Subject: Training cells for our automation courses

We run courses in automated manufacturing at technical colleges, and we build and repair our own equipment. We need a teaching cell in which a five-axis robot arm feeds a small CNC lathe and a small CNC mill from a magazine, has the parts measured and puts them in a store. We would build twenty a year.

The cell must roll into a classroom and stand within 2.7 x 1.0 m and 2.3 m of height. Two computer desks may stand beside it. Everything together may weigh 650 kg. Each room has one 230 V, 16 A socket, air at 6 bar, and a fence whose two-channel gate contact must stop the cell. Emergency stops follow ISO 13850.

The blanks are aluminium, 20 mm in diameter and 55 mm long. The store must take at least five, and the gauge must check diameters from 13 to 20 mm. The robot needs an ISO 9409-1-31.5-4-M5 flange and must carry 2 kg there, gripper included, centred up to 100 mm in front of it. It should repeat within 0.2 mm and get from lathe to mill in 4 s. If power or air fails, the arm must not drop, no guard may fall and no part may come loose.

We already buy the two machine mechanisms. The lathe stands on four M6 threads at 340 x 180 mm, the mill on four at 220 x 200 mm. The mill is 620 mm high with its head raised.

Trainees wire the sequence with our 4 mm plug leads. They also take the robot apart: two people with hand tools should have the arm off the cell within an hour.

Materials and bought parts should stay under 45,000 euros a cell. Ours is a general machine and sheet-metal shop with four fitters, and we have no money for moulds or press tools.

## Design

**One small arm for stations 1.45 m apart**

With both machines on one bench, chuck and vice lie about 1.45 m apart. A fixed arm between them would have to reach 0.72 m each way. Even if its links weighed no more than those of a 410 mm arm, its shoulder would need about 42 Nm when stretched level, and its stand would take the middle of the table, where store, magazine and gauge belong. I choose a short arm (250 mm upper arm, 160 mm forearm) that travels.

A travel rail on the table loses too. The arm's motor tail sweeps a circle of about 450 mm. With the 450 mm deep mill case that makes 900 mm of depth, and the robot would stand between the trainee and the machines' controls. So the arm hangs from a beam.

The worktop lies at 745 mm and the shoulder axis at 1,353 mm. Links, wrist and gripped blank reach 250 + 160 + 72 + 168 = 650 mm down, which is enough for the stations on the table. The lower store shelf is the tightest: a level hand must take the blank near its top there, with the wrist 404 mm from the shoulder, of 410 mm. The price of the beam is a narrow passage: with the waist at 0° the shoulder cover passes about 10 mm in front of the mill's spindle motor, so the control must swing the arm to the front before it goes by.

**A frame that rolls and carries the beam**

Posts and rails share one slotted 80 mm section in 6063, sawn, drilled and tapped in jigs. Four braked castors carry 250 kg each. On an uneven floor two diagonal castors can end up with nearly the whole load. Without the two desks, about 100 kg, that is 420 kg, or 210 kg on each.

The clear span between posts is 2,200 mm. Less a 200 mm carriage and 50 mm at each end for hanger, buffer, buffer plate and margin, it leaves a stroke of 1,900 mm.

The beam is an extrusion of its own, 100 mm wide, with the belt running inside it and two size 15 rails on machined seats below. Moving parts of about 25 kg bend it by some 0.35 mm at mid-span (245 N over 2,200 mm, I about 2.2 x 10⁶ mm⁴). That sag repeats, so it is taught out. The arm stretched sideways adds 26 Nm, or about 210 N on each of the four guide blocks, which are 62 mm apart across the beam.

Beam and carriage each need an extrusion die. The beam uses 41 m a year, but the carriage only 4 m, so its section should be pressed for several years at once.

**Moving 25 kg at 1.4 m/s, and stopping it**

A 400 W servo gives 1.3 Nm. Through a 5:1 gearbox and a 32-tooth AT5 pulley of 25.5 mm pitch radius that is 255 N, or about 220 N after losses. The rotor's inertia counts as another 4 kg, so the carriage gains about 7.5 m/s². At 1.4 m/s the motor turns at 2,625 rpm.

Without power the spring brake stops the carriage in about 100 mm once it has closed. The limit sensors open only 3 mm before the buffers, so the buffers must take a full-speed impact alone: 24.5 J from the carriage and 4 J from the rotor. If the drive still pushes, its 440 N peak over their 30 mm adds 13.2 J, which makes 42 J. With a quarter more for the estimated mass it is 52 J. Buffers of 28 x 26 mm would take only 30 J, so they measure 36 x 30 mm and take 55 J each. Nothing else may stop the arm first: its tail would meet stop boxes at a height of 1,420 mm 4 mm before the buffers, so these boxes sit at 1,470 mm, above the tail. The front posts are still in the way: their corner is 223 mm from the waist's axis when the carriage meets the buffer and 205 mm after its full 30 mm, but the tail's corners sweep a radius of about 225 mm. The buffers must sit further in, or the tail must be shorter.

**Torque at five joints**

I work with estimated masses of 3.5 kg for the upper arm, 2 kg for the forearm and 0.8 kg for the wrist, plus 2 kg centred 100 mm in front of the flange.

| Joint | Needed, arm level | Rated | Speed |
|---|---|---|---|
| Waist | no gravity load | 18 Nm | 180°/s |
| Shoulder | 26 Nm | 40 Nm | 90°/s |
| Elbow | 9.7 Nm | 21 Nm | 135°/s |
| Wrist pitch | 3.7 Nm | 4.1 Nm | 180°/s |
| Tool roll | 1 Nm, load 50 mm off axis | 3.3 Nm | 210°/s |

The waist turns about 1.2 kg·m² and reaches full speed in roughly 0.2 s, before its rotor's inertia.

Strain-wave reducers with their own output bearings keep play out of the joints. Waist and roll are driven directly. A direct drive at the shoulder would give only the waist's 18 Nm, so shoulder, elbow and pitch have a 40:16 belt stage in front of the reducer. It also lets the motor lie beside the joint. Waist, shoulder and elbow share one 50 W motor type.

On the shoulder's output, six M5 screws at about 6 kN each hold some 70 Nm by friction on their 13 mm radius. The peak is 84 Nm, so two 5 mm pins carry the torque. One is a diamond pin, so that the pair does not bind.

**Hollow links without a steel mould**

Base, shoulder body, upper arm and forearm are sand castings in A356. The upper arm cut from solid would start as an 8.8 kg block (346 x 96 x 98 mm), and its closed box is reached mainly through openings of 49 x 45 and 74 x 56 mm. Die casting needs a steel tool. Sand casting asks for cores, walls of about 6 mm and draft of 1°, or 2° on the base; seats and bolt faces are milled afterwards. The small wrist housing is milled from a block of 6061, and the covers are sintered in PA12.

**Lines through the joints**

Belts lie on one side of the arm and cables on the other. Leads pass through hollow trunnions, 28 mm in bore at shoulder and elbow and 11 mm at the wrist. The far bearing floats on each trunnion. An energy chain on the beam feeds the arm. Its 85 mm radius is 8.5 diameters of the 10 mm cables, so these must be rated for chains.

**Holding a 20 mm blank everywhere**

The gripper has a 25 mm piston, which gives 295 N at 6 bar. Taking 200 N after drag, its 30° slots give about 170 N a finger before their own friction. A piston stroke of 7 mm opens each finger by 4 mm. Held by air alone, a part could fall when the air fails, so a spring behind the piston keeps the fingers shut. Its 36 N give about 31 N a finger, and at a friction of 0.15 the two carry 9 N; a blank weighs 0.5 N. With the gripper open the spring pushes with 61 N. The air opens with 227 N, of which the spring and 95 N of drag leave 71 N. One groove holds the blank along the hand and one across it, because vice and chuck take it differently.

The store has two shelves of three pallets. The magazine holds two blanks and slopes at 12° on PTFE, where they should slide from about 6°. The gauge's probe moves 10 mm and reads 11.4 to 20.4 mm.

Springs close chuck and vice, and air opens them. A 200 mm ram lifts the lathe's guard by 80°, and check valves hold it there. The mill's guard is opened by hand; the robot loads from above, so the top stays open and swarf can escape. That is a miss: the mill's head needs a clear shroud with a brush hem round the cutter. Its fixing, and a height that clears vice, blank and the robot's hand although the head drops by 80 mm, have to be worked out and tried.

**Controls that trainees can rewire**

A controller with 40 inputs and 40 outputs meets the plug leads at a panel of 220 sockets. The gate contact and the stop buttons act on a two-channel safety relay. The drives brake first; after 0.3 s their supply is cut and the spring brakes close. Lathe and mill get their mains straight from the isolator and only a stop loop from the relay, so they still need contactors or controls with a safe stop input. Stretched forward, the arm reaches about 400 mm outside the frame, so the cell may run only behind the fence.

**Building it, and taking the arm off**

Frame and deck come first, then store, machines and magazine. The travel unit is built on a bench and lowered in from above. The arm is built from the base outward and bolted under the carriage; gauge, controls and desks follow.

Four M8 screws, two dowels and two plugs join the arm to the cell. The two air tubes run through without a coupling and must be drawn out, which costs time.

**Check against the brief**

- Space: met. 2.44 x 0.88 m with the castors turned outward, 2.03 m high, of 2.7 x 1.0 x 2.3 m.
- Mass: met by estimate, 520 kg of 650 kg; to be weighed.
- Mains: to be tested. The ratings add up to about 15 A of the 16 A, and the drives' peaks come on top, as does the power factor. The input currents must be added up before release, and the controller must keep the spindles from starting together.
- Air: to be tested. The gripper closes with force to spare, but gripper, chuck and vice must still open against their springs at 6 bar less the regulator's drop.
- Flange: met. 2 kg: held with the arm level by the estimated masses, but wrist pitch has only a tenth in hand; to be tested at speed.
- Repeat within 0.2 mm: to be tested.
- Lathe to mill in 4 s: missed from chuck to vice, where the planned moves add up to 4.4 s. One of them asks an average of 131°/s of the elbow, another 168°/s of the waist, so speeding up and braking will add to that. Carriage, waist, shoulder and elbow must move together wherever the stations leave room, not one after another; that path has to be checked for collisions and timed. These are the robot's moves alone: a part from the chuck must be regripped on a store pallet before the vice can take it, and that comes on top.
- Store and gauge: met, with six places, the lower three near the end of the reach, and 11.4 to 20.4 mm.
- Machine mountings and plug leads: met, with M6 at 340 x 180 mm and 220 x 200 mm, and 4 mm sockets.
- Power failure: to be tested. The brakes should hold the arm, and work and guards stay put, with or without air. Roll has no brake, so an off-centre load may turn; the brief asks for a centred one, and whether the reducer holds 1 Nm has to be tested. The brakes sit before the belts, so a broken belt leaves its joint unbraked. Behind the belts there is no room for a brake, so the belts are changed every two years. Before anyone works under the arm, its gripper is set down on a padded wooden block, 300 mm high, which is to stand on the worktop but isn't in the model yet.
- Air failure: met by estimate, to be tested. Springs keep gripper, chuck and vice shut, and check valves hold the guard. The gripper's spring can carry 9 N, and a blank weighs 0.5 N.
- Emergency stop to ISO 13850: missed in colour. It asks for red buttons on yellow; the plates are blue-grey, the box lids cream and the drive unit's button orange, and all must be changed. Missed too at lathe and mill, which neither stop buttons nor gate contact cut off safely until they have contactors or a safe stop input. The other functions and the fence contact: to be tested. The fence's lead plugs into a socket under the table's rear edge and acts on the safety relay. Unplugged, it leaves both channels open, and the cell can't run.
- Arm off within an hour: to be tested.
- Twenty a year with four fitters: not shown; the hours for one cell have to be worked out.
- 45,000 euros: not costed; the parts list must be priced before release. Sand castings, the shared motor type, the common frame section and printed covers serve it.
- No moulds or press tools: missed, even if the frame, store and mast sections can be bought from stock. Two extrusion dies and the patterns and core boxes of four castings must still be paid for. Can you pay for them, or must beam, carriage and links be built from stock sections and milled plate, at more hours a cell?

Of the robot's axes, only waist and travel have mechanical stops. The other joints rely on the controller's limits. If these fail, a joint can tear its lines, so stops still have to be designed for them.

The model that follows still lacks the mill's shroud, a path from lathe to mill within 4 s, a safe stop for both machines, stop buttons in the right colours, buffers that keep the tail off the posts, and stops for the other joints. It can't be released for building until it has them all. We order no dies or patterns before your answer.

design.py (build123d, millimetres) builds the pieces and their assembly, and ends with product, the parts list, where each made piece names the folder of its shop programs. Part 1 of 8:

FILE: design.py
"""Training cell: a five-axis arm on an overhead travel unit tends a lathe, a mill, a magazine, a gauge and a store."""

import functools
import math
from collections import namedtuple

from build123d import *


X, Y, Z = Vector(1, 0, 0), Vector(0, 1, 0), Vector(0, 0, 1)
CUT = Mode.SUBTRACT

# Metric screws: pitch (coarse up to M12, fine above), clearance hole, cap head and its key, button head
PITCH = {2.5: 0.45, 3: 0.5, 4: 0.7, 5: 0.8, 6: 1, 8: 1.25, 12: 1.75, 16: 1.5, 22: 1.5, 25: 1.5}
CLEAR = {2.5: 2.9, 3: 3.4, 4: 4.5, 5: 5.5, 6: 6.6, 8: 9}
CAP_HEAD = {2.5: 4.5, 3: 5.5, 4: 7, 5: 8.5, 6: 10, 8: 13}
HEX_KEY = {2.5: 2, 3: 2.5, 4: 3, 5: 4, 6: 5, 8: 6}
BUTTON_HEAD = {2.5: 4.7, 3: 5.7, 4: 7.6, 5: 9.5, 6: 10.5, 8: 14}
LEAD_IN, PLAY = 0.5, 0.04
SEAT_FIT, SHAFT_FIT, SMALL_SHAFT_FIT = 0.01, 0.01, 0.005  # bearing seats are M7, and shafts are ground to m5
SLIP_FIT, FLOAT = 0.02, 0.5  # the ring of a floating bearing slides, and has this room to its shoulder
DOWEL_FIT = 0.02  # a dowel is so much tight in one piece and loose in the other
DIAMOND_PIN, DIAMOND_SHANK, DIAMOND_COLLAR, COLLAR_SEAT = (5, 10), 4, (7, 1), (8, 1.2)
DIAMOND_SUNK = DIAMOND_SHANK + COLLAR_SEAT[1]
DIAMOND_LAND, DIAMOND_FLANK = 1.2, 30  # a diamond pin bears on two lands, and its flanks fall away at this angle
CLINCH = {3: (4.2, 6.3, 1.5), 4: (5.4, 7.9, 2), 5: (6.4, 8.7, 2)}  # self-clinching nuts: hole, body and its height
WASHER = {5: (5.3, 15, 1), 6: (6.4, 18, 1.6), 8: (8.4, 24, 2)}  # ISO 7093
PANE_WASHER = (4.3, 9, 0.8)  # ISO 7089
AT5_GAP, GT3_GAP = (3.6, 2.5, 1.2), (2, 1, 1.14)  # a pulley's tooth gap: mouth, floor and depth
PAD_D, PAD_HEIGHT = 10, 6  # rubber stops

# Frame
PROFILE, SLOT_PITCH, SLOT_LIP, CORE_BORE = 80, 20, 3, 6.8
FRAME_LENGTH, FRAME_DEPTH = 2360, 800
SPAN, CROSS_SPAN = FRAME_LENGTH - 2 * PROFILE, FRAME_DEPTH - 2 * PROFILE
POST_X, POST_Y = (SPAN + PROFILE) / 2, (CROSS_SPAN + PROFILE) / 2
CASTOR_HEIGHT, CASTOR_WHEEL, CASTOR_TRAIL, CASTOR_INSET, CASTOR_PLATE = 125, 100, 32, 10, 10
POST_FOOT, POST_TOP = CASTOR_HEIGHT + CASTOR_PLATE, 1892
LOW_RAIL_Z, TABLE_RAIL_Z, BEAM_RAIL_Z, TOP_RAIL_Z = 220, 675, 1728, POST_TOP - PROFILE / 2
BEARER_X = (-760, 100, 760)
RAIL_SCREWS = ((SLOT_PITCH, SLOT_PITCH), (-SLOT_PITCH, -SLOT_PITCH))
FOOT_SCREWS = ((SLOT_PITCH, -SLOT_PITCH), (-SLOT_PITCH, SLOT_PITCH))
BOARD, BOARD_SINK = 30, 8
TABLE_Z, SHELF_Z = TABLE_RAIL_Z + PROFILE / 2 + BOARD, LOW_RAIL_Z + PROFILE / 2 + BOARD
SHELF_FROM = 513
WORKTOP_SCREWS = [(x, s * (POST_Y - SLOT_PITCH)) for x in (-900, 0, 880) for s in (-1, 1)]
SHELF_SCREWS = [(x, s * (POST_Y - SLOT_PITCH)) for x in (560, 1050) for s in (-1, 1)]

# Travel unit, about the beam's middle
BEAM_Y, BEAM_Z, BEAM_HALF, BEAM_UNDER, BEAM_TOP = -150, 1740, 50, -30, 50
HANGER, HEAD_LENGTH, BELT_WAY = 10, 76, 17
BEAM_LENGTH = SPAN - 2 * (HANGER + HEAD_LENGTH)
BEAM_PORTS, HEAD_SINK = [(y, z) for y in (-42, 42) for z in (-21, 41)], 8
HEAD_SCREWS = [(y, z) for y in (-27, 27) for z in (-12, 30)]
HANGER_BOLTS = [(y, BEAM_RAIL_Z - BEAM_Z - SLOT_PITCH) for y in (-90, -70, 70, 90)]
STROKE, CARRIAGE_X = 1900, 10  # between the controller's limits
GUIDE_Y, GUIDE_LENGTH, GUIDE_RAIL, GUIDE_HEIGHT, BLOCK_X, BLOCK_SCREW = 31, 2140, 12.5, 24, 70, 13
GUIDE_WIDTH, BLOCK_WIDTH, GUIDE_PITCH, GUIDE_SHOULDER = 15, 34, 60, 2
GUIDE_SCREWS = [GUIDE_PITCH * (k + 0.5) for k in range(-18, 18)]  # the first and the last go into the heads
TRAVEL_TEETH, TRAVEL_PULLEY_R, TRAVEL_RATIO = 32, 49.7 / 2, 5  # the tip circle of AT5
TRAVEL_PULLEY_WIDTH, TRAVEL_TRACK, TRAVEL_FLANGE, TRAVEL_HUB = 21, 17, 54, (34, 6)
TRAVEL_SHAFT, PULLEY_SEAT, KEY, KEY_LENGTH, KEYWAY, KEY_Z = 12, 14, 5, 25, 3, 45  # key DIN 6885 A
CIRCLIP, CIRCLIP_GROOVE, CIRCLIP_RIM = 1.2, (29.4, 1.3), 2.1  # DIN 472 for a bore of 28
IDLER_GROOVE_Z = TRAVEL_PULLEY_WIDTH - CIRCLIP_RIM - CIRCLIP_GROOVE[1]
IDLER_SHOULDER = IDLER_GROOVE_Z - 2 * 8
ANVIL_WAY, BORE_CAP_D, BORE_CAP, BORE_CAP_FIT = 18, 20, 6, 0.04
PULLEY_X, PULLEY_Z, TRAVEL_BELT_WIDTH, TRAVEL_BELT = 35, 8, 16, 1.5
GEARBOX_D, GEARBOX_LENGTH, GEARBOX_PILOT, GEARBOX_CIRCLE, GEARBOX_SHAFT = 60, 70, 40, 52, (14, 35)  # the output face of a size 60 planetary gearbox
BELL_SIZE, BELL_LENGTH, BELL_SPIGOT, BELL_BORE, BELL_SCREWS = (72, 60), 60, 12, 34, (30, 21)
COUPLING_D, COUPLING_LENGTH, COUPLING_HUB = 30, 35, 11
COUPLING_Z = GEARBOX_SHAFT[1] - COUPLING_HUB - BELL_LENGTH
TRAVEL_MOTOR_LENGTH, TRAVEL_BRAKE, TRAVEL_ENCODER = 120, 36, 30
TENSION_Y, BUFFER_AT, BUFFER_D, BUFFER_LENGTH, BUFFER_PLATE_SCREWS = 28, (-69, -3), 36, 30, ((-58, 7), (-58, -13))
CARRIAGE_LENGTH, CARRIAGE_HALF, CARRIAGE_UNDER, CARRIAGE_TOP, WIPER = 200, 66, -73, 14, 5
CARRIAGE_FLOOR, BELT_UNDER = BEAM_UNDER - GUIDE_HEIGHT, PULLEY_Z - TRAVEL_PULLEY_R - TRAVEL_BELT
CARRIAGE_REAR, BUFFER_PLATE_UNDER, WIPER_SCREWS = -28, -22, [(-58, -40), (58, -40)]
TRAVEL_END = SPAN / 2 - HANGER - BUFFER_LENGTH - WIPER - CARRIAGE_LENGTH / 2  # where the carriage meets a buffer
CLAMP_SIZE, CLAMP_SCREWS, CLAMP_PLATE, CLAMP_SINK = (96, 32), (40, 10.5), 6, 8
CLAMP_GROOVES, CLAMP_GROOVE = [5 * k + 2.5 for k in range(-10, 10)], (3.2, 1.2)  # for the teeth of AT5, over the clamp's whole length
BELT_FOOT, BELT_FOOT_SCREWS = (198, 26, 10), (93, 8)  # the foot lies between the guide blocks, and its screws clear of the arm's adapter
ADAPTER, ADAPTER_SCREWS, ADAPTER_DOWEL = 14, (35, 38), 40
MAST, MAST_X, MAST_TOP, MAST_SCREWS = 25, 68, 282, (-63, -38)
CHAIN_HEIGHT, CHAIN_WIDTH, CHAIN_PITCH, CHAIN_R, CHAIN_TURN_X, CHAIN_FIXED_X, CHAIN_MOVING_X = 32, 50, 45, 85, -504, 1040, 20
CHAIN_SCREWS, CHAIN_ANCHOR_X, CHAIN_ANCHOR_Y, CHAIN_REST_X, CHAIN_SKIN = (-16, 16), 985, 32, -20, 2
SWITCH_X, SWITCH_Z, SWITCH_GAP, FLAG_SIZE, FLAG_SCREWS = (-135, 790), 27, 1, (60, 12, 3), (-20, 20)
FLAG_Y = -(CARRIAGE_HALF + BEAM_HALF + 2) / 2
SWITCH_SCREW, SWITCH_DEPTH, LIMIT_Z = 12, 15, -9
LIMIT_X = STROKE / 2 + 2 + FLAG_SIZE[0] / 2  # the limit switches open 2 mm past the stroke, and stay open up to the buffers

# Arm. Each link has x along it and y along its joint; the belts lie on +y and the cables on -y
SHOULDER_HEIGHT, UPPER_ARM, FOREARM, WRIST = 300, 250, 160, 72
WAIST_ANGLE, SHOULDER_ANGLE, ELBOW_ANGLE, PITCH_ANGLE = 61, 37, 35, -72
DRAFT, CAST_WALL, COVER_WALL, SPOT_FACE = 1, 6, 2, 2
BASE_REAR, BASE_FRONT, BASE_HALF, BASE_HEIGHT, BASE_DRAFT = -135, 66, 68, 128, 2
FOOT_FRONT, FOOT_HALF, FOOT_HEIGHT, BASE_BOLTS, BASE_DOWELS = 76, 87, 14, (60, 76), ((0, 76), (-20, -76))
NECK_D, NECK_TOP, WAIST_SEAT, WAIST_BORE, WAIST_DECK = 104, 153, 124, 60, 112
WAIST_RANGE, WAIST_STOP, LUG_FROM, LUG_TO, LUG_HALF, LUG_TIP, PAD_Z = 150, 153, 55, 66, 8, -161, 145  # the waist's stop
BASE_GLANDS, GLAND_THREAD, CONDUIT = ((-100, -18), (-100, 18)), 16, 18
SOCKET_Z, SOCKET_Y, SOCKET_WINDOW, SOCKET_PLATE, SOCKET_SCREWS = 56, 21, (80, 52), (104, 58), (46, 23)
HOSE_HOLES = (6, -22)
SOCKET_FACE = BASE_REAR - 1
COLUMN_FOOT, COLUMN_HALF, SHOULDER_SIDE, SHOULDER_FORK, SHOULDER_R, COLUMN_FLOOR = -145, 52, 58, 51, 56, -132
TAIL_END, TAIL_HALF, TAIL_GLANDS, GLAND_FACE = -208, 37, ((-176, -22), (-176, 22)), -34.8
SHROUD_SIDE, SHROUD_R, SHROUD_HALF, SHROUD_END, SHROUD_CAP_R, SHROUD_CAP = 84, 61, 44, -218, 51, 100
SHROUD_SCREWS, SHROUD_LIP = ((-58, -29), (-58, 29), (-134, -29), (-134, 29)), -177
HUB_CAP_SCREWS, HUB_OPENING, HUB_YOKE = ((-20, 0), (20, 0)), 68, (10, 7)
ARM_R, ARM_ROOT, ARM_SIDE, ARM_FORK, ARM_STEP, ARM_FORK_FROM = 48, 49, 33, 27, 56, 168
ARM_COVER_SCREWS, ELBOW_CAP_R, ELBOW_CAP = ((72, -30), (72, 30), (198, -30), (198, 30)), 34, 18.5
NOSE_R, NOSE_SIDE, FORE_R, FORE_SIDE, FORE_FORK, FORE_FORK_FROM, FORE_PAD_X, FORE_COVER = 46, 26, 35, 31, 24, 131, 99, 21
FORE_COVER_SCREWS, HAND_SOCKET_X, WRIST_CAP_R, WRIST_CAP = ((74, 0), (126, -24), (126, 24)), 72, 31, 28.5
ROLL_PLUG_X, ROLL_PLUG_LENGTH, ROLL_PLUG_RISE = 130, 24, 13
WRIST_SIDE, WRIST_R, WRIST_CUP_D, WRIST_CUP, WRIST_SEAT, WRIST_ROOM = 22, 26, 64, (36.5, 50), 40, 30
TOOL_RIM, TOOL_RECESS, TOOL_CIRCLE, TOOL_FLANGE = 40, 20, 31.5, 12  # ISO 9409-1-31.5-4-M5
TOOL_WEB = 3  # the floor of the recess, on which the output screws bear
CARD_X, CARD_SIZE, CARD_SCREWS, CARD_SPACER = -96, (64, 60), (28, 26), 4
BATTERY_X, BATTERY_SIZE, BATTERY_SCREWS, BATTERY_SOCKET, SCREEN_TAG_X = -189, (17, 56, 16), ((13, -22), (13, 22)), (-6, 25), -135.5

# Arm drives
Reducer = namedtuple("Reducer", "size d flange pilot length recess circle screw count out out_circle out_screw dowel_circle wave cord grams")
SIZE_20 = Reducer(20, 93, 10, 72, 34, 58, 82, 5, 6, 54, 26, 5, 36, 13, 1.5, 980)
SIZE_17 = Reducer(17, 79, 9, 63, 24, 50, 71, 4, 6, 46, 27, 5, 36, 12, 1.5, 620)
SIZE_11 = Reducer(11, 56, 5, 40, 16, 37, 48, 3, 4, 26, 14, 3, 16, 9, 1, 150)
Servo = namedtuple("Servo", "watts square case brake encoder pilot circle screw plate slots grams")
SERVO_50 = Servo(50, 40, 42, 18, 14, 30, 46, 4, (54, 70), (17, 29), 620)
SERVO_15 = Servo(15, 25, 32, 16, 14, 20, 28, 2.5, (34, 48), (9, 19.5), 240)
Trunnion = namedtuple("Trunnion", "bearing outer width pilot reach flange circle screw bore")
BIG_TRUNNION = Trunnion(35, 47, 7, 38, 9, 62, 50, 4, 28)  # bearing 6807
SMALL_TRUNNION = Trunnion(20, 27, 4, 22, 9, 40, 30, 3, 11)  # bearing 6704, whose bore passes the output screws on their driver
CAP, SPIGOT, OUT_PILOT, SHAFT, SHAFT_COLLAR, SHAFT_FLAT, PULLEY_FLAT, SERVO_SHAFT, MOTOR_PLATE = 4, 3, 2, 6, 8, 2.5, 5, 12.5, 3
JOINT_TEETH, MOTOR_TEETH, PULLEY_WIDTH, PULLEY_FLANGE, PULLEY_HUB, BELT_WIDTH, BELT_BACK = 40, 16, 7, 0.8, 2, 6, 1.2
JOINT_PULLEY_R, MOTOR_PULLEY_R = 37.4 / 2, 14.5 / 2  # the tip circles of 3GT
BRIDGE_D, BRIDGE_ROOM, BRIDGE_PILOT, BRIDGE_TOP, BRIDGE_BOSS, BRIDGE_WINDOW = 56, 42, 1.5, 18, 21, -6
INPUT_END_PLAY = 0.3  # of an input shaft between its cap and its bridge
WAVE_HUB_D, WAVE_HUB_FROM, WAVE_SCREW_Z, KEY_NOTCH = 14, -1.5, 1.6, 4
BELT_PLANE, SHOULDER_CENTRES, ELBOW_CENTRES, PITCH_CENTRES = 9, 171, 126, 60.5
SHOULDER_OUT, ELBOW_OUT = SHOULDER_SIDE + SIZE_20.flange - SIZE_20.length, ARM_FORK - SIZE_17.length
PITCH_OUT, WAIST_OUT = FORE_SIDE + SIZE_11.flange - SIZE_11.length, WAIST_SEAT + CAP + SIZE_20.length - SHOULDER_HEIGHT
WEB, WRIST_WEB = 6, 3.5

# Gripper, along z from the tool flange
GRIP_SQUARE, GRIP_ADAPTER, GRIP_BODY, GRIP_BORE, GRIP_BORE_FROM, GRIP_CORNERS, GRIP_PORTS = 66, 10, 65, 25, 23, (27, 27), (31.5, 56)
GUIDE_SIZE, GUIDE_END, GUIDE_BOLTS, JAW_FROM, JAW_HALF, KEEPER = (60, 44), 108, (19, 17), 84, 12, 4
PISTON_FROM, PISTON_TO, PISTON_ROD, ROD_SEAL_Z, CROSS_PIN_Z, CROSS_PIN = 40, 50, 12, 70, 98, 40
GRIP_SPRING = (PISTON_ROD - DOWEL_FIT, 14.8, 9.5)  # its bore, outside and length with the gripper open
WEDGE_ANGLE, PIN_SLOT, JAW_RANGE, SPARE_STROKE = 30, 4.06, (-7, 0), 2  # each jaw opens by 4 mm from the blank
FINGER_LENGTH, FINGER_SCREWS = 32, ((20.5, -3.5), (20.5, 3.5))
FINGER_FACE, FINGER_WIDTH, CROSS_GRIP, CROSS_GROOVE = 9, 14, 26, (8, 1.2)

# Store, magazine and gauge, on the worktop
STOCK_D, STOCK_LENGTH = 20, 55
BLANK_END = GUIDE_END + KEEPER + 1 + STOCK_LENGTH
RACK_X, RACK_Y, RACK_POST, RACK_HEIGHT, RACK_TIE_Z, RACK_BAR_Z, RACK_SHELVES = 262, 235, 40, 490, 31, 461, (153, 325)
RACK_SHELF, RACK_SHELF_DEPTH, RACK_TAB, RACK_BOLT = 4, 86, 56, 36
PALLET_X, PALLET_Y, PALLET_SIZE, HOLDER_D, HOLDER_HEIGHT, HOLDER_PIN, HOLDER_FLOOR = (-148, 0, 148), -68, (120, 70, 14), 28, 28, 12, 8
PALLET_PIN_X, PALLET_PIN_REACH = 45, 10
MAGAZINE_AT, MAGAZINE_FOOT, MAGAZINE_POST, MAGAZINE_TILT, MAGAZINE_TOES = (-365, -60), 8, 180, 12, ((-58, 58), (58, 72))
TRAY_FROM, TRAY_TO, TRAY_HALF, TRAY_HEIGHT, TRAY_WALL, TRAY_FLOOR = -70, 74, 30, 24, 4, 9
TRAY_RIM, TRAY_WAY, TRAY_SENSOR, TRAY_STRIP, STRIP_SCREWS, CLOCK_PIN = 15, 8.2, 19, 3, ((-55, 0), (45, 0)), (0, 6)
FINGER_GAP, SENSOR_PITCH, SENSOR_LENGTH, SENSOR_GAP = (36, 62), 0.5, 25, 0.2
ANGLE_LEG, ANGLE_WIDTH, ANGLE_WALL, ANGLE_HOLE = 40, 36, 3, 22
GAUGE_AT, GAUGE_TURN, GAUGE_SIZE, GAUGE_DECK, GAUGE_ANGLE_Y, GAUGE_GROOVE = (302, -50), 26, (112, 212, 70), 8, -35, (8, 3)
GAUGE_BOLTS = [(s * (GAUGE_SIZE[0] / 2 + ANGLE_HOLE), GAUGE_ANGLE_Y) for s in (-1, 1)]
NEST_AT, NEST_FLOOR, STAND_AT, STAND_HEIGHT, PROBE_Z = (-4, 54), 36, (-4, -30), 70, 42
NEST_BORE, PROBE_BACK, PROBE_NOSE, PROBE_STROKE = STOCK_D + 0.4, -44, 58, 10
PENDANT_AT, PENDANT_TURN, PENDANT_LEAN, PENDANT_BOLTS = (1008, -366), -25, 14, ((1015, SLOT_PITCH - POST_Y), (1040, SLOT_PITCH - POST_Y))
PENDANT_STAND, PENDANT_SHEET, PENDANT_HALF, PENDANT_HOOK, PENDANT_EARS = 200, 3, 38, 12, 14
CABLE_HOLES = ((-41, -188, 40), (1040, 275, 78))

# Lathe and mill, about the front left corner of the case's underside
CASE_SHEET, MACHINE_FOOT, WINDOW = 2, 45, 5
GROMMET, LATHE_GROMMET, MILL_GROMMET = 25.5, (270, 40), (420, 50)
CONTROL_SIZE, LATHE_CONTROL, MILL_CONTROL, LATHE_EARTH, MILL_EARTH = (100, 160, 70), (60, 130), (205, 115), (60, 270), (504, 105)
LATHE_AT, LATHE_WIDTH, LATHE_DEPTH, LATHE_SILL, LATHE_HEIGHT, LATHE_RAKE, LATHE_CABINET = (-1050, -70), 570, 400, 128, 450, 150, 122
LATHE_FEET = [(x, y) for x in (30, 540) for y in (35, 360)]
LATHE_AXIS, LATHE_LEGS, FOOT_LUG = (170, 190), (170, 510), 16
LATHE_BED_SCREWS = [(x, y) for x in LATHE_LEGS for y in (100, 280)]
HEADSTOCK_HALF, HEADSTOCK_TOP, LATHE_WAYS = 30, 226, (125, 150)
HEADSTOCK_SCREWS = [(LATHE_AXIS[0] + y, z) for y in (-40, 40) for z in (235, 375)]
CHUCK_FACE, CHUCK_JAW, CHUCK_OPEN, CHUCK_STROKE, CHUCK_WEDGE = 188, 9, 11, 6, 14  # the jaws close from 22 to 19
CHUCK_PIN, CHUCK_PIN_AT, CHUCK_TONGUE, WEDGE_BACK = 2.5, (15, CHUCK_FACE - 11), 4, CHUCK_FACE - 24
LATHE_SLOPE = math.degrees(math.atan2(LATHE_HEIGHT - LATHE_SILL, LATHE_RAKE))
LATHE_FACE = math.hypot(LATHE_HEIGHT - LATHE_SILL, LATHE_RAKE)
PANEL_SCREWS, BACK_EDGE, TOP_EDGE, LATHE_STOP, LATHE_DIAL, BUTTON_HOLE = (12, 110), 18, 20, (60, 282), (60, 198), 22
GUARD_SCREWS, GUARD_LID, GUARD_HINGE = (150, 282, 414, 546), 3, (LATHE_DEPTH + 4, LATHE_HEIGHT + 7)
GUARD_ARM, GUARD_ARM_AT, GUARD_ARM_HALF, GUARD_ARM_SCREWS = 5, 285, 14, (528, 556)
GUARD_FOOT, GUARD_FLANGE, GUARD_STILE, STILE_SCREWS, PANE_HOLE = 4, 30, 24, (24, 136, 248), 5.5  # the panes' holes leave them room to grow
RAM_FOOT, RAM_X, RAM_D, RAM_BORE, RAM_STROKE, RAM_EYE, RAM_PORTS = (388, 220), LATHE_WIDTH + 20, 20, 16, 200, 12, (19, 252)
RAM_TIE, RAM_SWITCHES, PANEL_EARTH = 70, (36, 236), (40, 340)  # tie
MILL_AT, MILL_WIDTH, MILL_DEPTH, MILL_SILL, MILL_HEIGHT = (463, -300), 528, 450, 96, 274
MILL_FASCIA, MILL_SLOPE = (80, 140), 45
MILL_FEET = [(x, y) for x in (30, 498) for y in (62, 415)]
MILL_SPINDLE, MILL_LEGS = (255, 225), (170, 370)
MILL_BASE_SCREWS = [(MILL_SPINDLE[0] + x, y) for y in MILL_LEGS for x in (-110, 110)]
PARTITION_Y, PARTITION_TOP, PARTITION_GROMMET, FASCIA_LIP = 46, 24, (470, 40), 26
VICE_X, VICE_FLOOR, VICE_OPEN, VICE_STROKE = 121, 166, 3, 4
MILL_STOP, MILL_DIAL, FASCIA_SCREW_X, MILL_HANDLE = (472, 116), (355, 116), (40, 200, 516), ((150, 80), (230, 80))
# The mill's guard, up the slope and out of it
MILL_PIVOT, MILL_OPENING, MILL_GUARD_TOP, CHEEK_FROM, CHEEK_DEPTH, CHEEK_WIDTH, CHEEK_X = (150, -12), 135, 186, 30, 20, 18, 2.8
CHEEK_SCREW_X, CHEEK_SCREWS, CHEEK_STOP, INTERLOCK_AT, INTERLOCK_SCREW = 13, (120, 174), 32.5, 55, 11

# Controls
PANEL, PANEL_TOP = 3, TABLE_RAIL_Z - 5
PATCH_FROM, PATCH_TO, PATCH_ROWS, PATCH_PITCH = -499, -86, (345, 521), 14
PATCH_FIELDS, PATCH_POWER_X, PATCH_MARKERS, FIELD_PITCH = (-408, -245), -337, (-471, -311), 20
FIELD_HEIGHT, FIELD_SCREW = 160, 76
PATCH_BOLTS = [(x, z) for x in (-470, -115) for z in (LOW_RAIL_Z + SLOT_PITCH, TABLE_RAIL_Z - SLOT_PITCH)]
MODULE_TO, MODULE_UNDER, MODULE_Z, MODULE_WIDTH, MODULE_X, DIN_SCREWS = 479, 463, 530, 80, 108, (-30, 440)
MODULE_BOLTS = [(x, TABLE_RAIL_Z - SLOT_PITCH) for x in (-50, 440)]
PLC_Y, PLC_UNDER, PLC_AT, SUPPLY_AT, FUSES_AT, RELAY_AT, BACK_SCREW = -70, 304, (81, 390), (10, 560), (106, 560), (210, 560), 35
RAIL_UNDER, HUNG_BOLT = TABLE_RAIL_Z - PROFILE / 2, 72
EARTH_LUG, EARTH_BAR_AT, MODULE_EARTH, FRAME_EARTH = 2, (-64, 560), (-55, 605), (BEARER_X[1], 75)
OUTLETS_Y, FENCE_Y, CORD, CORD_AT, PLUG_D = 190, 232, 10, (-200, POST_Y - PROFILE / 2 - 6.5), 56
STOP_Z, STATION_Z, DRIVE_UNIT_AT = 1470, 1088, (804, -380)  # the arm's tail passes under the stop boxes
TRUNK_BOLTS, DUCT_BOLTS, DUCT_Y = (150, 800), (-700, 700), POST_Y + SLOT_PITCH

# Trolleys, about the middle of their footprint
TROLLEYS = (((-1443, -645), 16), ((1568, -262), -13))
TROLLEY_HALF, TROLLEY_TUBE, TROLLEY_WALL, TROLLEY_CASTOR, TROLLEY_WHEELS = 290, (25, 50), 2, 62, (-205, 205)
TROLLEY_REAR, TROLLEY_ARM, TROLLEY_NOSE, TROLLEY_ARMS_Z, TROLLEY_TOP = 180, 385, 25, (385, 632, 793), 818
SHELF_BACK, SHELF_FORWARD, SHELF_SCREW, SHELF_LIP, SHELF_SCREW_Z = 35, -65, 105, 26, -16
LOW_SHELF_RISE, TUBE_SLEEVE = 14, 7.5
COMPUTER_AT, MOUSE_AT, KEYBOARD_AT = (-66, -10), (230, -160), (4, -122)


# ---------------------------------------------------------------- The parts list

EXTRUDED, MACHINED, CAST, ALLOY_SHEET = "aluminium 6063-T6", "aluminium 6061-T6", "aluminium A356", "aluminium 5052-H32"
PLATE_STEEL, SHEET_STEEL, SHAFT_STEEL, ACETAL = "mild steel S235", "steel DC01", "steel C45", "acetal (POM)"
ANODISED, BLACK_ANODISED = "silver anodised aluminium", "black anodised"
BLACK, BLACK_PLASTIC, ZINC = "#1b1b1d paint", "#1b1b1d plastic", "zinc steel"
ARM_LIGHT, ARM_DARK, CASE_GREY, OFFICE_WHITE = "#d8d4c6 paint", "#4b4c49 paint", "#8795a0 paint", "#eeebe0 plastic"

Bore = namedtuple("Bore", "at way d depth through thread reamed head sink pitch", defaults=(0,))
PIECES, HOLES, _bores, _studs = {}, {}, [], []


def listed(name, entry):
    """Enters a piece in the parts list; its function is run once, and its holes and threads are kept with it."""
    PIECES[name] = entry

    def keep(function):
        @functools.cache
        @functools.wraps(function)
        def build():
            _bores.clear()
            _studs.clear()
            part = function()
            part.label, HOLES[name] = name, list(_bores)
            threads = [(False, b.thread, b.pitch, b.at, b.at + b.way * b.depth) for b in _bores if b.thread] + _studs
            if threads and "bought" in entry:
                entry["threads"] = [{"male": male, "d": d, "pitch": pitch, "from": list(a), "to": list(b)} for male, d, pitch, a, b in threads]
            return part
        build.piece = name
        return build
    return keep


def made(name, material, finish, **more):
    return listed(name, {"folder": name.lower().replace(" ", "_"), "material": material, "finish": finish, **more})


def bought(name, sold_as, finish, grams, material="steel", **more):
    return listed(name, {"bought": sold_as, "finish": finish, "grams": round(grams, 1), "material": material, **more})


# ---------------------------------------------------------------- Sketches and features

def corners(x, y):
    return [(-x, -y), (x, -y), (x, y), (-x, y)]


def circle_of(d, count, start=0):
    turns = [math.radians(start + 360 * k / count) for k in range(count)]
    return [(d / 2 * math.cos(a), d / 2 * math.sin(a)) for a in turns]


def on_x(x, points):
    return [(x, y, z) for y, z in points]


def on_y(y, points):
    return [(x, y, z) for x, z in points]


def on_z(z, points):
    return [(x, y, z) for x, y in points]


def outline(points):
    """A face through corners (x, y), or (x, y, radius) where a corner is rounded."""
    spots, ends, edges = [Vector(*p[:2]) for p in points], [], []
    for k, p in enumerate(points):
        here, r = spots[k], p[2] if len(p) > 2 else 0
        back, on = (spots[k - 1] - here).normalized(), (spots[(k + 1) % len(spots)] - here).normalized()
        half = math.radians(back.get_angle(on)) / 2
        ends.append((here + back * (r / math.tan(half)), here + (back + on).normalized() * (r / math.sin(half) - r), here + on * (r / math.tan(half))) if r else (here,))
    for this, following in zip(ends, ends[1:] + ends[:1]):
        if len(this) == 3:
            edges.append(Edge.make_three_point_arc(*this))
        if (following[0] - this[-1]).length > 1e-6:
            edges.append(Edge.make_line(this[-1], following[0]))
    face = Face(Wire(edges))
    return face if face.normal_at().Z > 0 else -face


def oblong(x0, x1, y0, y1, r=0):
    return outline([(x0, y0, r), (x1, y0, r), (x1, y1, r), (x0, y1, r)])


def centred(width, height, r=0, at=(0, 0)):
    return oblong(at[0] - width / 2, at[0] + width / 2, at[1] - height / 2, at[1] + height / 2, r)


def disc(d, at=(0, 0)):
    return Face(Wire.make_circle(d / 2, Plane(origin=at)))


def folded(points, t, r):
    """The section of a bent sheet: one face runs through the points, and the metal lies to their left."""
    spots = [Vector(*p) for p in points]
    ways = [(b - a).normalized() for a, b in zip(spots, spots[1:])]
    near, far = [], []
    for k, p in enumerate(spots):
        a, b = ways[max(k - 1, 0)], ways[min(k, len(ways) - 1)]
        q, turn = p + Z.cross(a + b) * (t / (1 + a.dot(b))), a.cross(b).Z
        radii = (0, 0) if abs(turn) < 1e-9 else (r + t, r) if turn > 0 else (r, r + t)
        near.append((p.X, p.Y, radii[0]))
        far.append((q.X, q.Y, radii[1]))
    return outline(near + far[::-1])


def belt_line(r0, r1, centres):
    """The outline round two wheels, the first at the origin and the second along +x."""
    lean = math.asin((r0 - r1) / centres)
    s, c = math.sin(lean), math.cos(lean)
    a, b, e, f = (r0 * s, r0 * c), (r0 * s, -r0 * c), (centres + r1 * s, -r1 * c), (centres + r1 * s, r1 * c)
    return Face(Wire([Edge.make_three_point_arc(a, (-r0, 0), b), Edge.make_line(b, e), Edge.make_three_point_arc(e, (centres + r1, 0), f), Edge.make_line(f, a)]))


def toothed(teeth, tip, mouth, floor, depth):
    """The outline of a toothed pulley with a gap on +x; a gap's flanks are straight"""
    rim = math.sqrt(tip ** 2 - mouth ** 2 / 4)
    gap = [Vector(rim, -mouth / 2), Vector(tip - depth, -floor / 2), Vector(tip - depth, floor / 2), Vector(rim, mouth / 2)]
    return outline([tuple(corner.rotate(Axis.Z, 360 * k / teeth))[:2] for k in range(teeth) for corner in gap])


def along_x(sketch, x0, x1, mode=Mode.ADD, taper=0):
    """Extrudes a sketch drawn in (y, z)."""
    return extrude(Plane.YZ.offset(x0) * sketch, abs(x1 - x0), dir=X * math.copysign(1, x1 - x0), taper=taper, mode=mode)


def along_y(sketch, y0, y1, mode=Mode.ADD, taper=0):
    """Extrudes a sketch drawn in (x, z)."""
    faces = [f if y1 < y0 else -f for f in (Plane.XZ.offset(-y0) * sketch).faces()]
    return extrude(faces, abs(y1 - y0), dir=Y * math.copysign(1, y1 - y0), taper=taper, mode=mode)


def along_z(sketch, z0, z1, mode=Mode.ADD, taper=0):
    """Extrudes a sketch drawn in (x, y)."""
    return extrude(Plane.XY.offset(z0) * sketch, abs(z1 - z0), dir=Z * math.copysign(1, z1 - z0), taper=taper, mode=mode)


def drafted(sketch, y0, y1, taper=DRAFT):
    """A cast shape: a sketch in (x, z) at the parting y = 0 that leans in toward y0 and y1."""
    with BuildPart() as p:
        extrude(sketch, max(-y0, y1), taper=taper)
        mirror(about=Plane.XY)
        block(-500, 500, -500, 500, -y1, -y0, Mode.INTERSECT)
    return p.part.solid().transform_shape(Plane.XZ.reverse_transform)


def block(x0, x1, y0, y1, z0, z1, mode=Mode.ADD):
    with Locations((x0, y0, z0)):
        Box(x1 - x0, y1 - y0, z1 - z0, align=Align.MIN, mode=mode)


def rods(points, way, d, length, mode=Mode.ADD):
    with Locations(*[Plane(p, z_dir=way) for p in points]):
        Cylinder(d / 2, length, align=(Align.CENTER, Align.CENTER, Align.MIN), mode=mode)


def rod(point, way, d, length, mode=Mode.ADD):
    rods([point], way, d, length, mode)


def half_section(profile):
    """A face in the XZ plane through corners (diameter, z), or (diameter, z, chamfer)."""
    spots, points = [Vector(p[0] / 2, p[1]) for p in profile], []
    for k, (p, here) in enumerate(zip(profile, spots)):
        points += [here + (spots[n % len(spots)] - here).normalized() * p[2] for n in (k - 1, k + 1)] if len(p) > 2 else [here]
    return Plane.XZ * Face(Wire.make_polygon(points))


def turned(profile, mode=Mode.ADD):
    revolve(half_section(profile), Axis.Z, mode=mode)


def sunk(points, way, profile):
    """Cuts a turned shape in at each point; its z runs along the way."""
    cutter = Solid.revolve(half_section(profile), 360, Axis.Z)
    with Locations(*[Plane(p, z_dir=way) for p in points]):
        add(cutter, mode=CUT)


def seat(point, way, d, depth):
    """A bored seat with a lead-in."""
    sunk([point], way, [(0, 0), (d + 2 * LEAD_IN, 0), (d, LEAD_IN), (d, depth), (0, depth)])


def drilled(points, way, d, depth, through=True, reamed=False, head=None, sink=0):
    """Drilled holes; head is a counterbore (diameter, depth), and sink the diameter of a countersink."""
    mouth = [(head[0], 0), head, (d, head[1])] if head else [(sink, 0), (d, (sink - d) / 2)] if sink else [(d, 0)]
    sunk(points, way, [(0, 0), *mouth, (d, depth), (0, depth if through else depth + 0.3 * d)])
    _bores.extend(Bore(Vector(p), way, d, depth, through, 0, reamed, head, sink) for p in points)


def cleared(points, way, m, depth, counterbore=0, countersunk=False):
    """Clearance holes for screws of size m."""
    head = (CAP_HEAD[m] + (0.5 if m < 4 else 1), counterbore) if counterbore else None
    drilled(points, way, CLEAR[m], depth, head=head, sink=2.24 * m if countersunk else 0)


def tapped(points, way, m, depth, through=False, fine=0):
    """Tapped holes, coarse unless a fine pitch is given; a blind one is drilled three pitches deeper than its thread."""
    pitch = fine or PITCH[m]
    core, end = round(m - pitch + 0.01, 1), depth + 3 * pitch
    sunk(points, way, [(0, 0), (m, 0), (m, depth), *([(0, depth)] if through else [(core, depth), (core, end), (0, end + 0.3 * core)])])
    _bores.extend(Bore(Vector(p), way, core, depth, through, m, False, None, 0, pitch) for p in points)


def clinch_holes(points, way, m, depth):
    drilled(points, way, CLINCH[m][0], depth)


def stud(point, way, m, length, fine=0):
    rod(point, way, m, length)
    _studs.append((True, m, fine or PITCH[m], Vector(point), Vector(point) + way * length))


def flatted(d, flat):
    """The section of a shaft with a flat toward +x."""
    return disc(d) - oblong(flat, d, -d, d)


# ---------------------------------------------------------------- Standard parts

SCREW_STANDARDS = {"Cap": "ISO4762", "Button": "ISO7380", "Countersunk": "ISO10642", "Set": "ISO4026"}


@functools.cache
def make_screw(kind, m, length):
    shank = [(0, -length), (m, -length, m / 10)]
    key = HEX_KEY[m] * {"Cap": 1, "Set": 0.6}.get(kind, 0.8)
    top = {"Cap": m, "Button": 0.55 * m}.get(kind, 0)
    with BuildPart() as p:
        if kind == "Cap":
            turned([*shank, (m, 0), (CAP_HEAD[m], 0), (CAP_HEAD[m], top, m / 12), (0, top)])
        elif kind == "Button":
            turned([*shank, (m, 0), (BUTTON_HEAD[m], 0), (BUTTON_HEAD[m], 0.15 * top), (0.85 * BUTTON_HEAD[m], 0.5 * top), (1.25 * key, top), (0, top)])
        elif kind == "Countersunk":
            turned([*shank, (m, -0.62 * m), (2.24 * m, 0), (0, 0)])
        else:
            turned([*shank, (m, 0), (0, 0)])
        with BuildSketch(Plane.XY.offset(top)):
            RegularPolygon(key / 2, 6, major_radius=False)
        extrude(amount=-0.4 * m, mode=CUT)
    return p.part


def ring(inner, outer, width):
    with BuildPart() as p:
        turned([(inner, 0), (outer, 0), (outer, width), (inner, width)])
    return p.part


def o_ring(bore, cord):
    with BuildPart() as p:
        Torus((bore + cord) / 2, cord / 2)
    return p.part


def dowel(d, length):
    with BuildPart() as p:
        turned([(0, 0), (d, 0, d / 10), (d, length, d / 10), (0, length)])
    return p.part


@listed("Inner ring 686", {"bought": "BEARING 686"})
def make_inner_ring_686():
    return ring(6, 8.2, 5)


@listed("Outer ring 686", {"bought": "BEARING 686"})
def make_outer_ring_686():
    return ring(8.24, 13, 5)


@listed("Inner ring 6001", {"bought": "BEARING 6001"})
def make_inner_ring_6001():
    return ring(12, 17.1, 8)


@listed("Outer ring 6001", {"bought": "BEARING 6001"})
def make_outer_ring_6001():
    return ring(17.14, 28, 8)


@bought("Inner ring 6704", "ball bearing 6704-2RS 20 x 27 x 4", "steel", 2.4)
def make_inner_ring_6704():
    return ring(20, 22.3, 4)


@bought("Outer ring 6704", "ball bearing 6704-2RS 20 x 27 x 4", "steel", 3.5)
def make_outer_ring_6704():
    return ring(22.34, 27, 4)


@bought("Inner ring 6807", "ball bearing 6807-2RS 35 x 47 x 7", "steel", 15)
def make_inner_ring_6807():
    return ring(35, 38.8, 7)


@bought("Outer ring 6807", "ball bearing 6807-2RS 35 x 47 x 7", "steel", 15)
def make_outer_ring_6807():
    return ring(38.84, 47, 7)


@listed("Seal size 20", {"bought": "ORING 60x1.5"})
def make_seal_size_20():
    return o_ring(60, 1.5)


@listed("Seal size 17", {"bought": "ORING 52x1.5"})
def make_seal_size_17():
    return o_ring(52, 1.5)


@listed("Seal size 11", {"bought": "ORING 39x1"})
def make_seal_size_11():
    return o_ring(39, 1)


@listed("Piston seal", {"bought": "ORING 21x2"})
def make_piston_seal():
    return o_ring(21, 2)


@listed("Rod seal", {"bought": "ORING 9x1.5"})
def make_rod_seal():
    return o_ring(9, 1.5)


@listed("Lid seal", {"bought": "ORING 29x2"})
def make_lid_seal():
    return o_ring(29, 2)


@listed("Base dowel", {"bought": "ISO2338 6x20"})
def make_base_dowel():
    return dowel(6, 20)


@listed("Output dowel", {"bought": "ISO2338 5x10"})
def make_output_dowel():
    return dowel(5, 10)


@bought("Diamond pin", "diamond locating pin, hardened, shank 5 m6 x 4, collar 7 x 1, head 4.98 x 5", "steel", 1.4)
def make_diamond_pin():
    """Its lands lie on y, so that it gives along x; its collar is shut in between the two pieces"""
    (d, length), slope = DIAMOND_PIN, math.tan(math.radians(DIAMOND_FLANK))
    head, collar, neck = d - SLIP_FIT, DIAMOND_COLLAR[0], DIAMOND_SHANK + DIAMOND_COLLAR[1]
    ridge = (DIAMOND_LAND + slope * math.sqrt(head ** 2 - DIAMOND_LAND ** 2)) / 2
    with BuildPart() as p:
        turned([(0, 0), (d, 0, LEAD_IN), (d, DIAMOND_SHANK), (collar, DIAMOND_SHANK), (collar, neck), (head, neck), (head, length, LEAD_IN), (0, length)])
        along_z(disc(2 * d) - outline([(ridge, 0), (0, ridge / slope), (-ridge, 0), (0, -ridge / slope)]), neck, length, CUT)
    return p.part


@listed("Wrist dowel", {"bought": "ISO2338 3x6"})
def make_wrist_dowel():
    return dowel(3, 6)


@listed("Pallet pin", {"bought": "ISO2338 5x20"})
def make_pallet_pin():
    return dowel(5, 20)


@bought("Clocking pin", "roll pin ISO 8752 3 x 10", "blackened steel", 0.3)
def make_clocking_pin():
    return ring(1.8, 3.03, 10)  # as fitted, with its slit closed


@bought("Cross pin", "hardened dowel ISO 8734 4 x 40, 60 HRC", "steel", 3.9)
def make_cross_pin():
    return dowel(4, CROSS_PIN)


def nut(m, flats, height):
    with BuildPart() as p:
        with BuildSketch():
            RegularPolygon(flats / 2, 6, major_radius=False)
            Circle(m / 2, mode=CUT)
        extrude(amount=height)
    return p.part


@listed("Nut M4", {"bought": "ISO4032 M4"})
def make_nut_m4():
    return nut(4, 7, 3.2)


@listed("Sensor nut", {"bought": "ISO4035 M5x0.5"})
def make_sensor_nut():
    return nut(5, 8, 2.5)


@listed("Pane washer", {"bought": "ISO7089 M4"})
def make_pane_washer():
    return ring(*PANE_WASHER)


@listed("Nut M5", {"bought": "ISO4032 M5"})
def make_nut_m5():
    return nut(5, 8, 4.7)


@listed("Nut M6", {"bought": "ISO4032 M6"})
def make_nut_m6():
    return nut(6, 10, 5.2)


def clinch_nut(m):
    shank, body, height = CLINCH[m]
    with BuildPart() as p:
        turned([(m, -0.9), (shank, -0.9), (shank, 0), (body, 0), (body, height), (m, height)])
    return p.part


@listed("Clinch nut M3", {"bought": "CLINCH M3"})
def make_clinch_nut_m3():
    return clinch_nut(3)


@listed("Clinch nut M4", {"bought": "CLINCH M4"})
def make_clinch_nut_m4():
    return clinch_nut(4)


@listed("Clinch nut M5", {"bought": "CLINCH M5"})
def make_clinch_nut_m5():
    return clinch_nut(5)


@listed("Insert M3", {"bought": "INSERT M3x6"})
def make_insert_m3():
    with BuildPart() as p:
        turned([(3, -6), (4, -6), (4, 0), (3, 0)])
    return p.part


@bought("Wide washer M5", "wide washer ISO 7093 M5", ZINC, 1.2)
def make_wide_washer_m5():
    return ring(*WASHER[5])


@bought("Wide washer M6", "wide washer ISO 7093 M6", ZINC, 2.8)
def make_wide_washer_m6():
    return ring(*WASHER[6])


@bought("Wide washer M8", "wide washer ISO 7093 M8", ZINC, 6.2)
def make_wide_washer_m8():
    return ring(*WASHER[8])


def grommet(hole, length, bore, rim):
    with BuildPart() as p:
        turned([(bore, -1), (rim, -1), (rim, 0), (hole, 0), (hole, length), (rim, length), (rim, length + 1), (bore, length + 1)])
    return p.part


@bought("Grommet", "cable grommet for a 25.5 mm hole in 2 mm sheet", "black rubber", 2, "rubber")
def make_grommet():
    return grommet(GROMMET, CASE_SHEET, GROMMET - 6, GROMMET + 3)


@bought("Hose grommet", "grommet for a 6 mm hole in 2 mm sheet", "black rubber", 0.1, "rubber")
def make_hose_grommet():
    return grommet(6, CASE_SHEET, 4.1, 7.6)


@bought("Rubber stop", "rubber buffer 10 x 6 with M4 stud", "black rubber", 2, "rubber")
def make_rubber_stop():
    with BuildPart() as p:
        turned([(0, 0), (PAD_D, 0), (PAD_D, PAD_HEIGHT, LEAD_IN), (0, PAD_HEIGHT)])
        stud((0, 0, 0), -Z, 4, 6)
    return p.part


def trunnion_liner(t):
    return grommet(t.bore, CAP + t.reach + t.width, t.bore - 3, t.bore + 2)


@bought("Trunnion liner", "sleeve grommet for a 28 mm bore, 20 long", "black rubber", 3, "rubber")
def make_trunnion_liner():
    return trunnion_liner(BIG_TRUNNION)


@bought("Wrist liner", "sleeve grommet for an 11 mm bore, 17 long", "black rubber", 1, "rubber")
def make_wrist_liner():
    return trunnion_liner(SMALL_TRUNNION)


@bought("Slot nut", "hammer nut M6 for 8 mm slots", ZINC, 2.4)
def make_slot_nut():
    with BuildPart() as p:
        along_z(disc(14) & centred(7.8, 14), -SLOT_LIP, -6.4)
        rod((0, 0, -SLOT_LIP), Z, 7.6, 2.6)
        tapped([(0, 0, -0.4)], -Z, 6, 6, through=True)
    return p.part


# ---------------------------------------------------------------- Frame

def four_times(points):
    """A quarter of a section, repeated round the middle."""
    return [q for turn in range(4) for x, y in points for q in [((x, y), (-y, x), (-x, -y), (y, -x))[turn]]]


def slotted_square(size, slots):
    """The outline of a square profile with 8 mm T-slots."""
    h = size / 2
    tee = [(0, 4.1), (SLOT_LIP, 4.1), (SLOT_LIP, 7.3), (7, 7.3), (10.5, 4.1)]
    side = [(h - deep, at + s * wide) for at in slots for s in (-1, 1) for deep, wide in tee[::-s]]
    return outline(four_times([(h, 2 - h), *side, (h, h - 2)]))


@functools.cache
def frame_section():
    room = outline(four_times([(25.5, -13), (25.5, 13), (16, 13), (13, 16)]))
    return slotted_square(PROFILE, (-SLOT_PITCH, 0, SLOT_PITCH)) - [room, *(disc(CORE_BORE, at) for at in corners(SLOT_PITCH, SLOT_PITCH))]


@made("Post", EXTRUDED, ANODISED)
def make_post():
    with BuildPart() as p:
        along_z(frame_section(), 0, POST_TOP - POST_FOOT)
        tapped(on_z(0, corners(SLOT_PITCH, SLOT_PITCH)), Z, 8, 20, through=True)
        # Key holes for the screws in the rails' ends
        drilled([(-PROFILE / 2, u, z - POST_FOOT + v) for z in (LOW_RAIL_Z, TABLE_RAIL_Z) for u, v in RAIL_SCREWS], X, 7.5, PROFILE)
        drilled([(u, -PROFILE / 2, z - POST_FOOT + v) for z in (LOW_RAIL_Z, TABLE_RAIL_Z, BEAM_RAIL_Z, TOP_RAIL_Z) for u, v in RAIL_SCREWS], Y, 7.5, PROFILE)
    return p.part


@made("Long rail", EXTRUDED, ANODISED)
def make_long_rail():
    with BuildPart() as p:
        along_x(frame_section(), -SPAN / 2, SPAN / 2)
        for s in (-1, 1):
            tapped(on_x(s * SPAN / 2, RAIL_SCREWS), X * -s, 8, 20, through=True)
        drilled([(x + u, -PROFILE / 2, v) for x in BEARER_X for u, v in RAIL_SCREWS], Y, 7.5, PROFILE)  # key holes
    return p.part


def cross_rail(key_holes=()):
    with BuildPart() as p:
        along_y(frame_section(), -CROSS_SPAN / 2, CROSS_SPAN / 2)
        for s in (-1, 1):
            tapped(on_y(s * CROSS_SPAN / 2, RAIL_SCREWS), Y * -s, 8, 20, through=True)
        if key_holes:
            drilled(on_x(-PROFILE / 2, key_holes), X, 7.5, PROFILE)
    return p.part


@made("Cross rail", EXTRUDED, ANODISED)
def make_cross_rail():
    return cross_rail()


@made("Idler cross rail", EXTRUDED, ANODISED)
def make_idler_cross_rail():
    """A key reaches the travel belt's tension screws through it"""
    return cross_rail([(BEAM_Y + s * TENSION_Y, BEAM_Z + PULLEY_Z - BEAM_RAIL_Z) for s in (-1, 1)])


def end_cap(size, pins, pin_d):
    """Its pins are ribbed, and drawn plain"""
    with BuildPart() as p:
        along_z(centred(size, size, 3), 0, 3)
        rods(on_z(0, pins), -Z, pin_d + 0.05, 8)
    return p.part


@bought("Post cap", "profile end cap 80 x 80", "#3c3c3c plastic", 22, "PA6")
def make_post_cap():
    return end_cap(PROFILE, FOOT_SCREWS, CORE_BORE)


@made("Castor plate", PLATE_STEEL, BLACK)
def make_castor_plate():
    size = PROFILE + 2 * CASTOR_INSET
    with BuildPart() as p:
        along_z(centred(size, size, 5, (CASTOR_INSET, CASTOR_INSET)), 0, CASTOR_PLATE)
        cleared(on_z(0, FOOT_SCREWS), Z, 8, CASTOR_PLATE, countersunk=True)
        tapped([(CASTOR_INSET, CASTOR_INSET, 0)], Z, 12, CASTOR_PLATE, through=True)
    return p.part


CASTOR = "swivel castor 100 mm with total brake and M12 stem, 250 kg"


@bought("Castor fork", CASTOR, ZINC, 650)
def make_castor_fork():
    axle = CASTOR_WHEEL / 2
    with BuildPart() as p:
        along_y(outline([(-32, 112), (-26, 88), (CASTOR_TRAIL - 4, axle - 14, 8), (CASTOR_TRAIL + 16, axle - 6, 8), (34, 112)]), -23, 23)
        block(-40, 60, -19, 19, 0, 106, CUT)
        turned([(0, 110), (70, 110, 2), (70, 118, 2), (60, 118), (60, CASTOR_HEIGHT), (0, CASTOR_HEIGHT)])
        along_y(outline([(28, 107), (62, 104), (88, 92), (90, 96), (63, 108), (28, 111)]), -16, 16)  # brake pedal
        rod((CASTOR_TRAIL, -27, axle), Y, 12, 54)
        stud((0, 0, CASTOR_HEIGHT), Z, 12, CASTOR_PLATE - 0.5)
    return p.part


@bought("Castor wheel", CASTOR, "#353535 plastic", 350, "PA6")
def make_castor_wheel():
    with BuildPart() as p:
        turned([(12.1, -18), (26, -18), (30, -8), (70, -8), (74, -16), (CASTOR_WHEEL, -16, 4), (CASTOR_WHEEL, 16, 4), (74, 16), (70, 8), (30, 8), (26, 18), (12.1, 18)])
    return p.part


def in_cell(points, at, turn=0):
    """Points of a station, as they lie on the worktop."""
    return [tuple(Vector(*p).rotate(Axis.Z, turn) + Vector(*at))[:2] for p in points]

STATION_BOLTS = {"lathe": in_cell(LATHE_FEET, LATHE_AT), "mill": in_cell(MILL_FEET, MILL_AT), "magazine": in_cell(MAGAZINE_TOES, MAGAZINE_AT),
                 "gauge": in_cell(GAUGE_BOLTS, GAUGE_AT, GAUGE_TURN), "store": [(s * RACK_X, RACK_Y - RACK_POST / 2 - ANGLE_HOLE) for s in (-1, 1)]}
RACK_BOLTS = [(s * RACK_X, RACK_Y) for s in (-1, 1)]


@made("Worktop", "MDF", "#2c2d30 paint")
def make_worktop():
    with BuildPart() as p:
        along_z(centred(SPAN - 1, FRAME_DEPTH), 0, -BOARD)
        cleared(on_z(0, WORKTOP_SCREWS), -Z, 6, BOARD, counterbore=BOARD_SINK)
        cleared(on_z(0, [*sum(STATION_BOLTS.values(), []), *PENDANT_BOLTS, *((x, DUCT_Y) for x in DUCT_BOLTS)]), -Z, 6, BOARD)
        cleared(on_z(0, RACK_BOLTS), -Z, 8, BOARD)
        for x, y, d in CABLE_HOLES:
            rod((x, y, 0), -Z, d, BOARD, CUT)
    return p.part


@made("Shelf board", "MDF", "#2c2d30 paint")
def make_shelf_board():
    with BuildPart() as p:
        along_z(oblong(SHELF_FROM, (SPAN - 1) / 2, -FRAME_DEPTH / 2, FRAME_DEPTH / 2), 0, -BOARD)
        cleared(on_z(0, SHELF_SCREWS), -Z, 6, BOARD, counterbore=BOARD_SINK)
    return p.part


# ---------------------------------------------------------------- Travel unit

def mirrored(points):
    """The right half of a section and its mirror image."""
    return [*points, *((-y, z) for y, z in reversed(points))]


BEAM_FLANK = [(BEAM_HALF, BEAM_UNDER - GUIDE_SHOULDER), (BEAM_HALF, 0), (BEAM_HALF - 4, 0), (BEAM_HALF - 4, 8), (BEAM_HALF, 8), (BEAM_HALF, BEAM_TOP)]


@functools.cache
def beam_section():
    """The belt's lower run lies in the open channel and its upper run in the top chamber."""
    side = [(21, -22), (36, -22), (36, -14), (45, -14), (45, -4), (41, -4), (41, 12), (45, 12), (45, 35), (36, 35), (36, 45), (21, 45)]
    rooms = [outline(side), outline([(-y, z) for y, z in side]), oblong(-BELT_WAY, BELT_WAY, -4, 24), oblong(-BELT_WAY, BELT_WAY, 28, 45)]
    return outline(mirrored([(BELT_WAY, -8), (BELT_WAY, BEAM_UNDER - GUIDE_SHOULDER), *BEAM_FLANK])) - [*rooms, *(disc(5, at) for at in BEAM_PORTS)]


def rail_seats():
    """From y to y: the front rail lies against its inner shoulder, and the rear one is set parallel by the carriage."""
    inner, outer = GUIDE_Y - GUIDE_WIDTH / 2, GUIDE_Y + GUIDE_WIDTH / 2
    return (-outer - 1, -inner), (inner - 0.5, outer + 0.5)


def limit_screws():
    return [(s * LIMIT_X - SWITCH_SCREW, LIMIT_Z) for s in (-1, 1)]


@made("Beam", EXTRUDED, ANODISED)
def make_beam():
    with BuildPart() as p:
        along_x(beam_section(), -BEAM_LENGTH / 2, BEAM_LENGTH / 2)
        for s in (-1, 1):
            tapped(on_x(s * BEAM_LENGTH / 2, BEAM_PORTS), X * -s, 6, 17, through=True)
        for y0, y1 in rail_seats():
            block(-BEAM_LENGTH, BEAM_LENGTH, y0, y1, BEAM_UNDER - GUIDE_SHOULDER, BEAM_UNDER, CUT)
        tapped([(x, s * GUIDE_Y, BEAM_UNDER) for x in GUIDE_SCREWS[1:-1] for s in (-1, 1)], Z, 4, 8, through=True)
        tapped([(x + SWITCH_SCREW, -BEAM_HALF, SWITCH_Z) for x in SWITCH_X], Y, 4, 5, through=True)
        tapped(on_y(BEAM_HALF, limit_screws()), -Y, 4, 5, through=True)
        tapped([(CHAIN_ANCHOR_X, s * CHAIN_ANCHOR_Y, BEAM_TOP) for s in (-1, 1)], -Z, 4, 5, through=True)
    return p.part


def head_block():
    """What both heads share; x runs outward from the beam's end."""
    block(0, HEAD_LENGTH, -BEAM_HALF, BEAM_HALF, BEAM_UNDER, BEAM_TOP)
    along_z(oblong(-20, HEAD_LENGTH - 6, -BELT_WAY, BELT_WAY, 10.5), BEAM_UNDER, BEAM_TOP - 8, CUT)
    drilled(on_x(HEAD_LENGTH, BEAM_PORTS), -X, 7, HEAD_LENGTH, head=(11, HEAD_SINK))
    tapped(on_x(HEAD_LENGTH, HEAD_SCREWS), -X, 6, 12)
    # The rails' last screws draw the head level with their seats before its own screws are tightened
    tapped([(GUIDE_SCREWS[-1] - BEAM_LENGTH / 2, s * GUIDE_Y, BEAM_UNDER) for s in (-1, 1)], Z, 4, 10)


@made("Drive head", MACHINED, ANODISED)
def make_drive_head():
    """Through its front an anvil backs the bearing's inner ring while the shaft is pressed in"""
    with BuildPart() as p:
        head_block()
        seat((PULLEY_X, -BEAM_HALF, PULLEY_Z), Y, GEARBOX_PILOT, BEAM_HALF - BELT_WAY)
        seat((PULLEY_X, BELT_WAY, PULLEY_Z), Y, 28 - SEAT_FIT, 8)  # bearing 6001
        rod((PULLEY_X, BELT_WAY, PULLEY_Z), Y, 24, 10, CUT)
        rod((PULLEY_X, BELT_WAY, PULLEY_Z), Y, ANVIL_WAY, BEAM_HALF - BELT_WAY, CUT)
        seat((PULLEY_X, BEAM_HALF, PULLEY_Z), -Y, BORE_CAP_D, BORE_CAP)
        tapped([(PULLEY_X + u, -BEAM_HALF, PULLEY_Z + v) for u, v in corners(*BELL_SCREWS)], Y, 5, 12)
    return p.part


@made("Bore cap", MACHINED, ANODISED)
def make_bore_cap():
    """It is pressed in flush with the drive head's front, and keeps dust from the bearing"""
    d = BORE_CAP_D + BORE_CAP_FIT
    with BuildPart() as p:
        turned([(0, -BORE_CAP), (d, -BORE_CAP, LEAD_IN), (d, 0, 0.3), (0, 0)])
    return p.part


@made("Idler head", MACHINED, ANODISED)
def make_idler_head():
    with BuildPart() as p:
        head_block()
        along_y(centred(22, TRAVEL_SHAFT + 0.1, (TRAVEL_SHAFT + 0.1) / 2, (PULLEY_X, PULLEY_Z)), -BEAM_HALF, BEAM_HALF, CUT)
        cleared([(HEAD_LENGTH, s * TENSION_Y, PULLEY_Z) for s in (-1, 1)], -X, 5, HEAD_LENGTH - PULLEY_X - 8, counterbore=7)
    return p.part
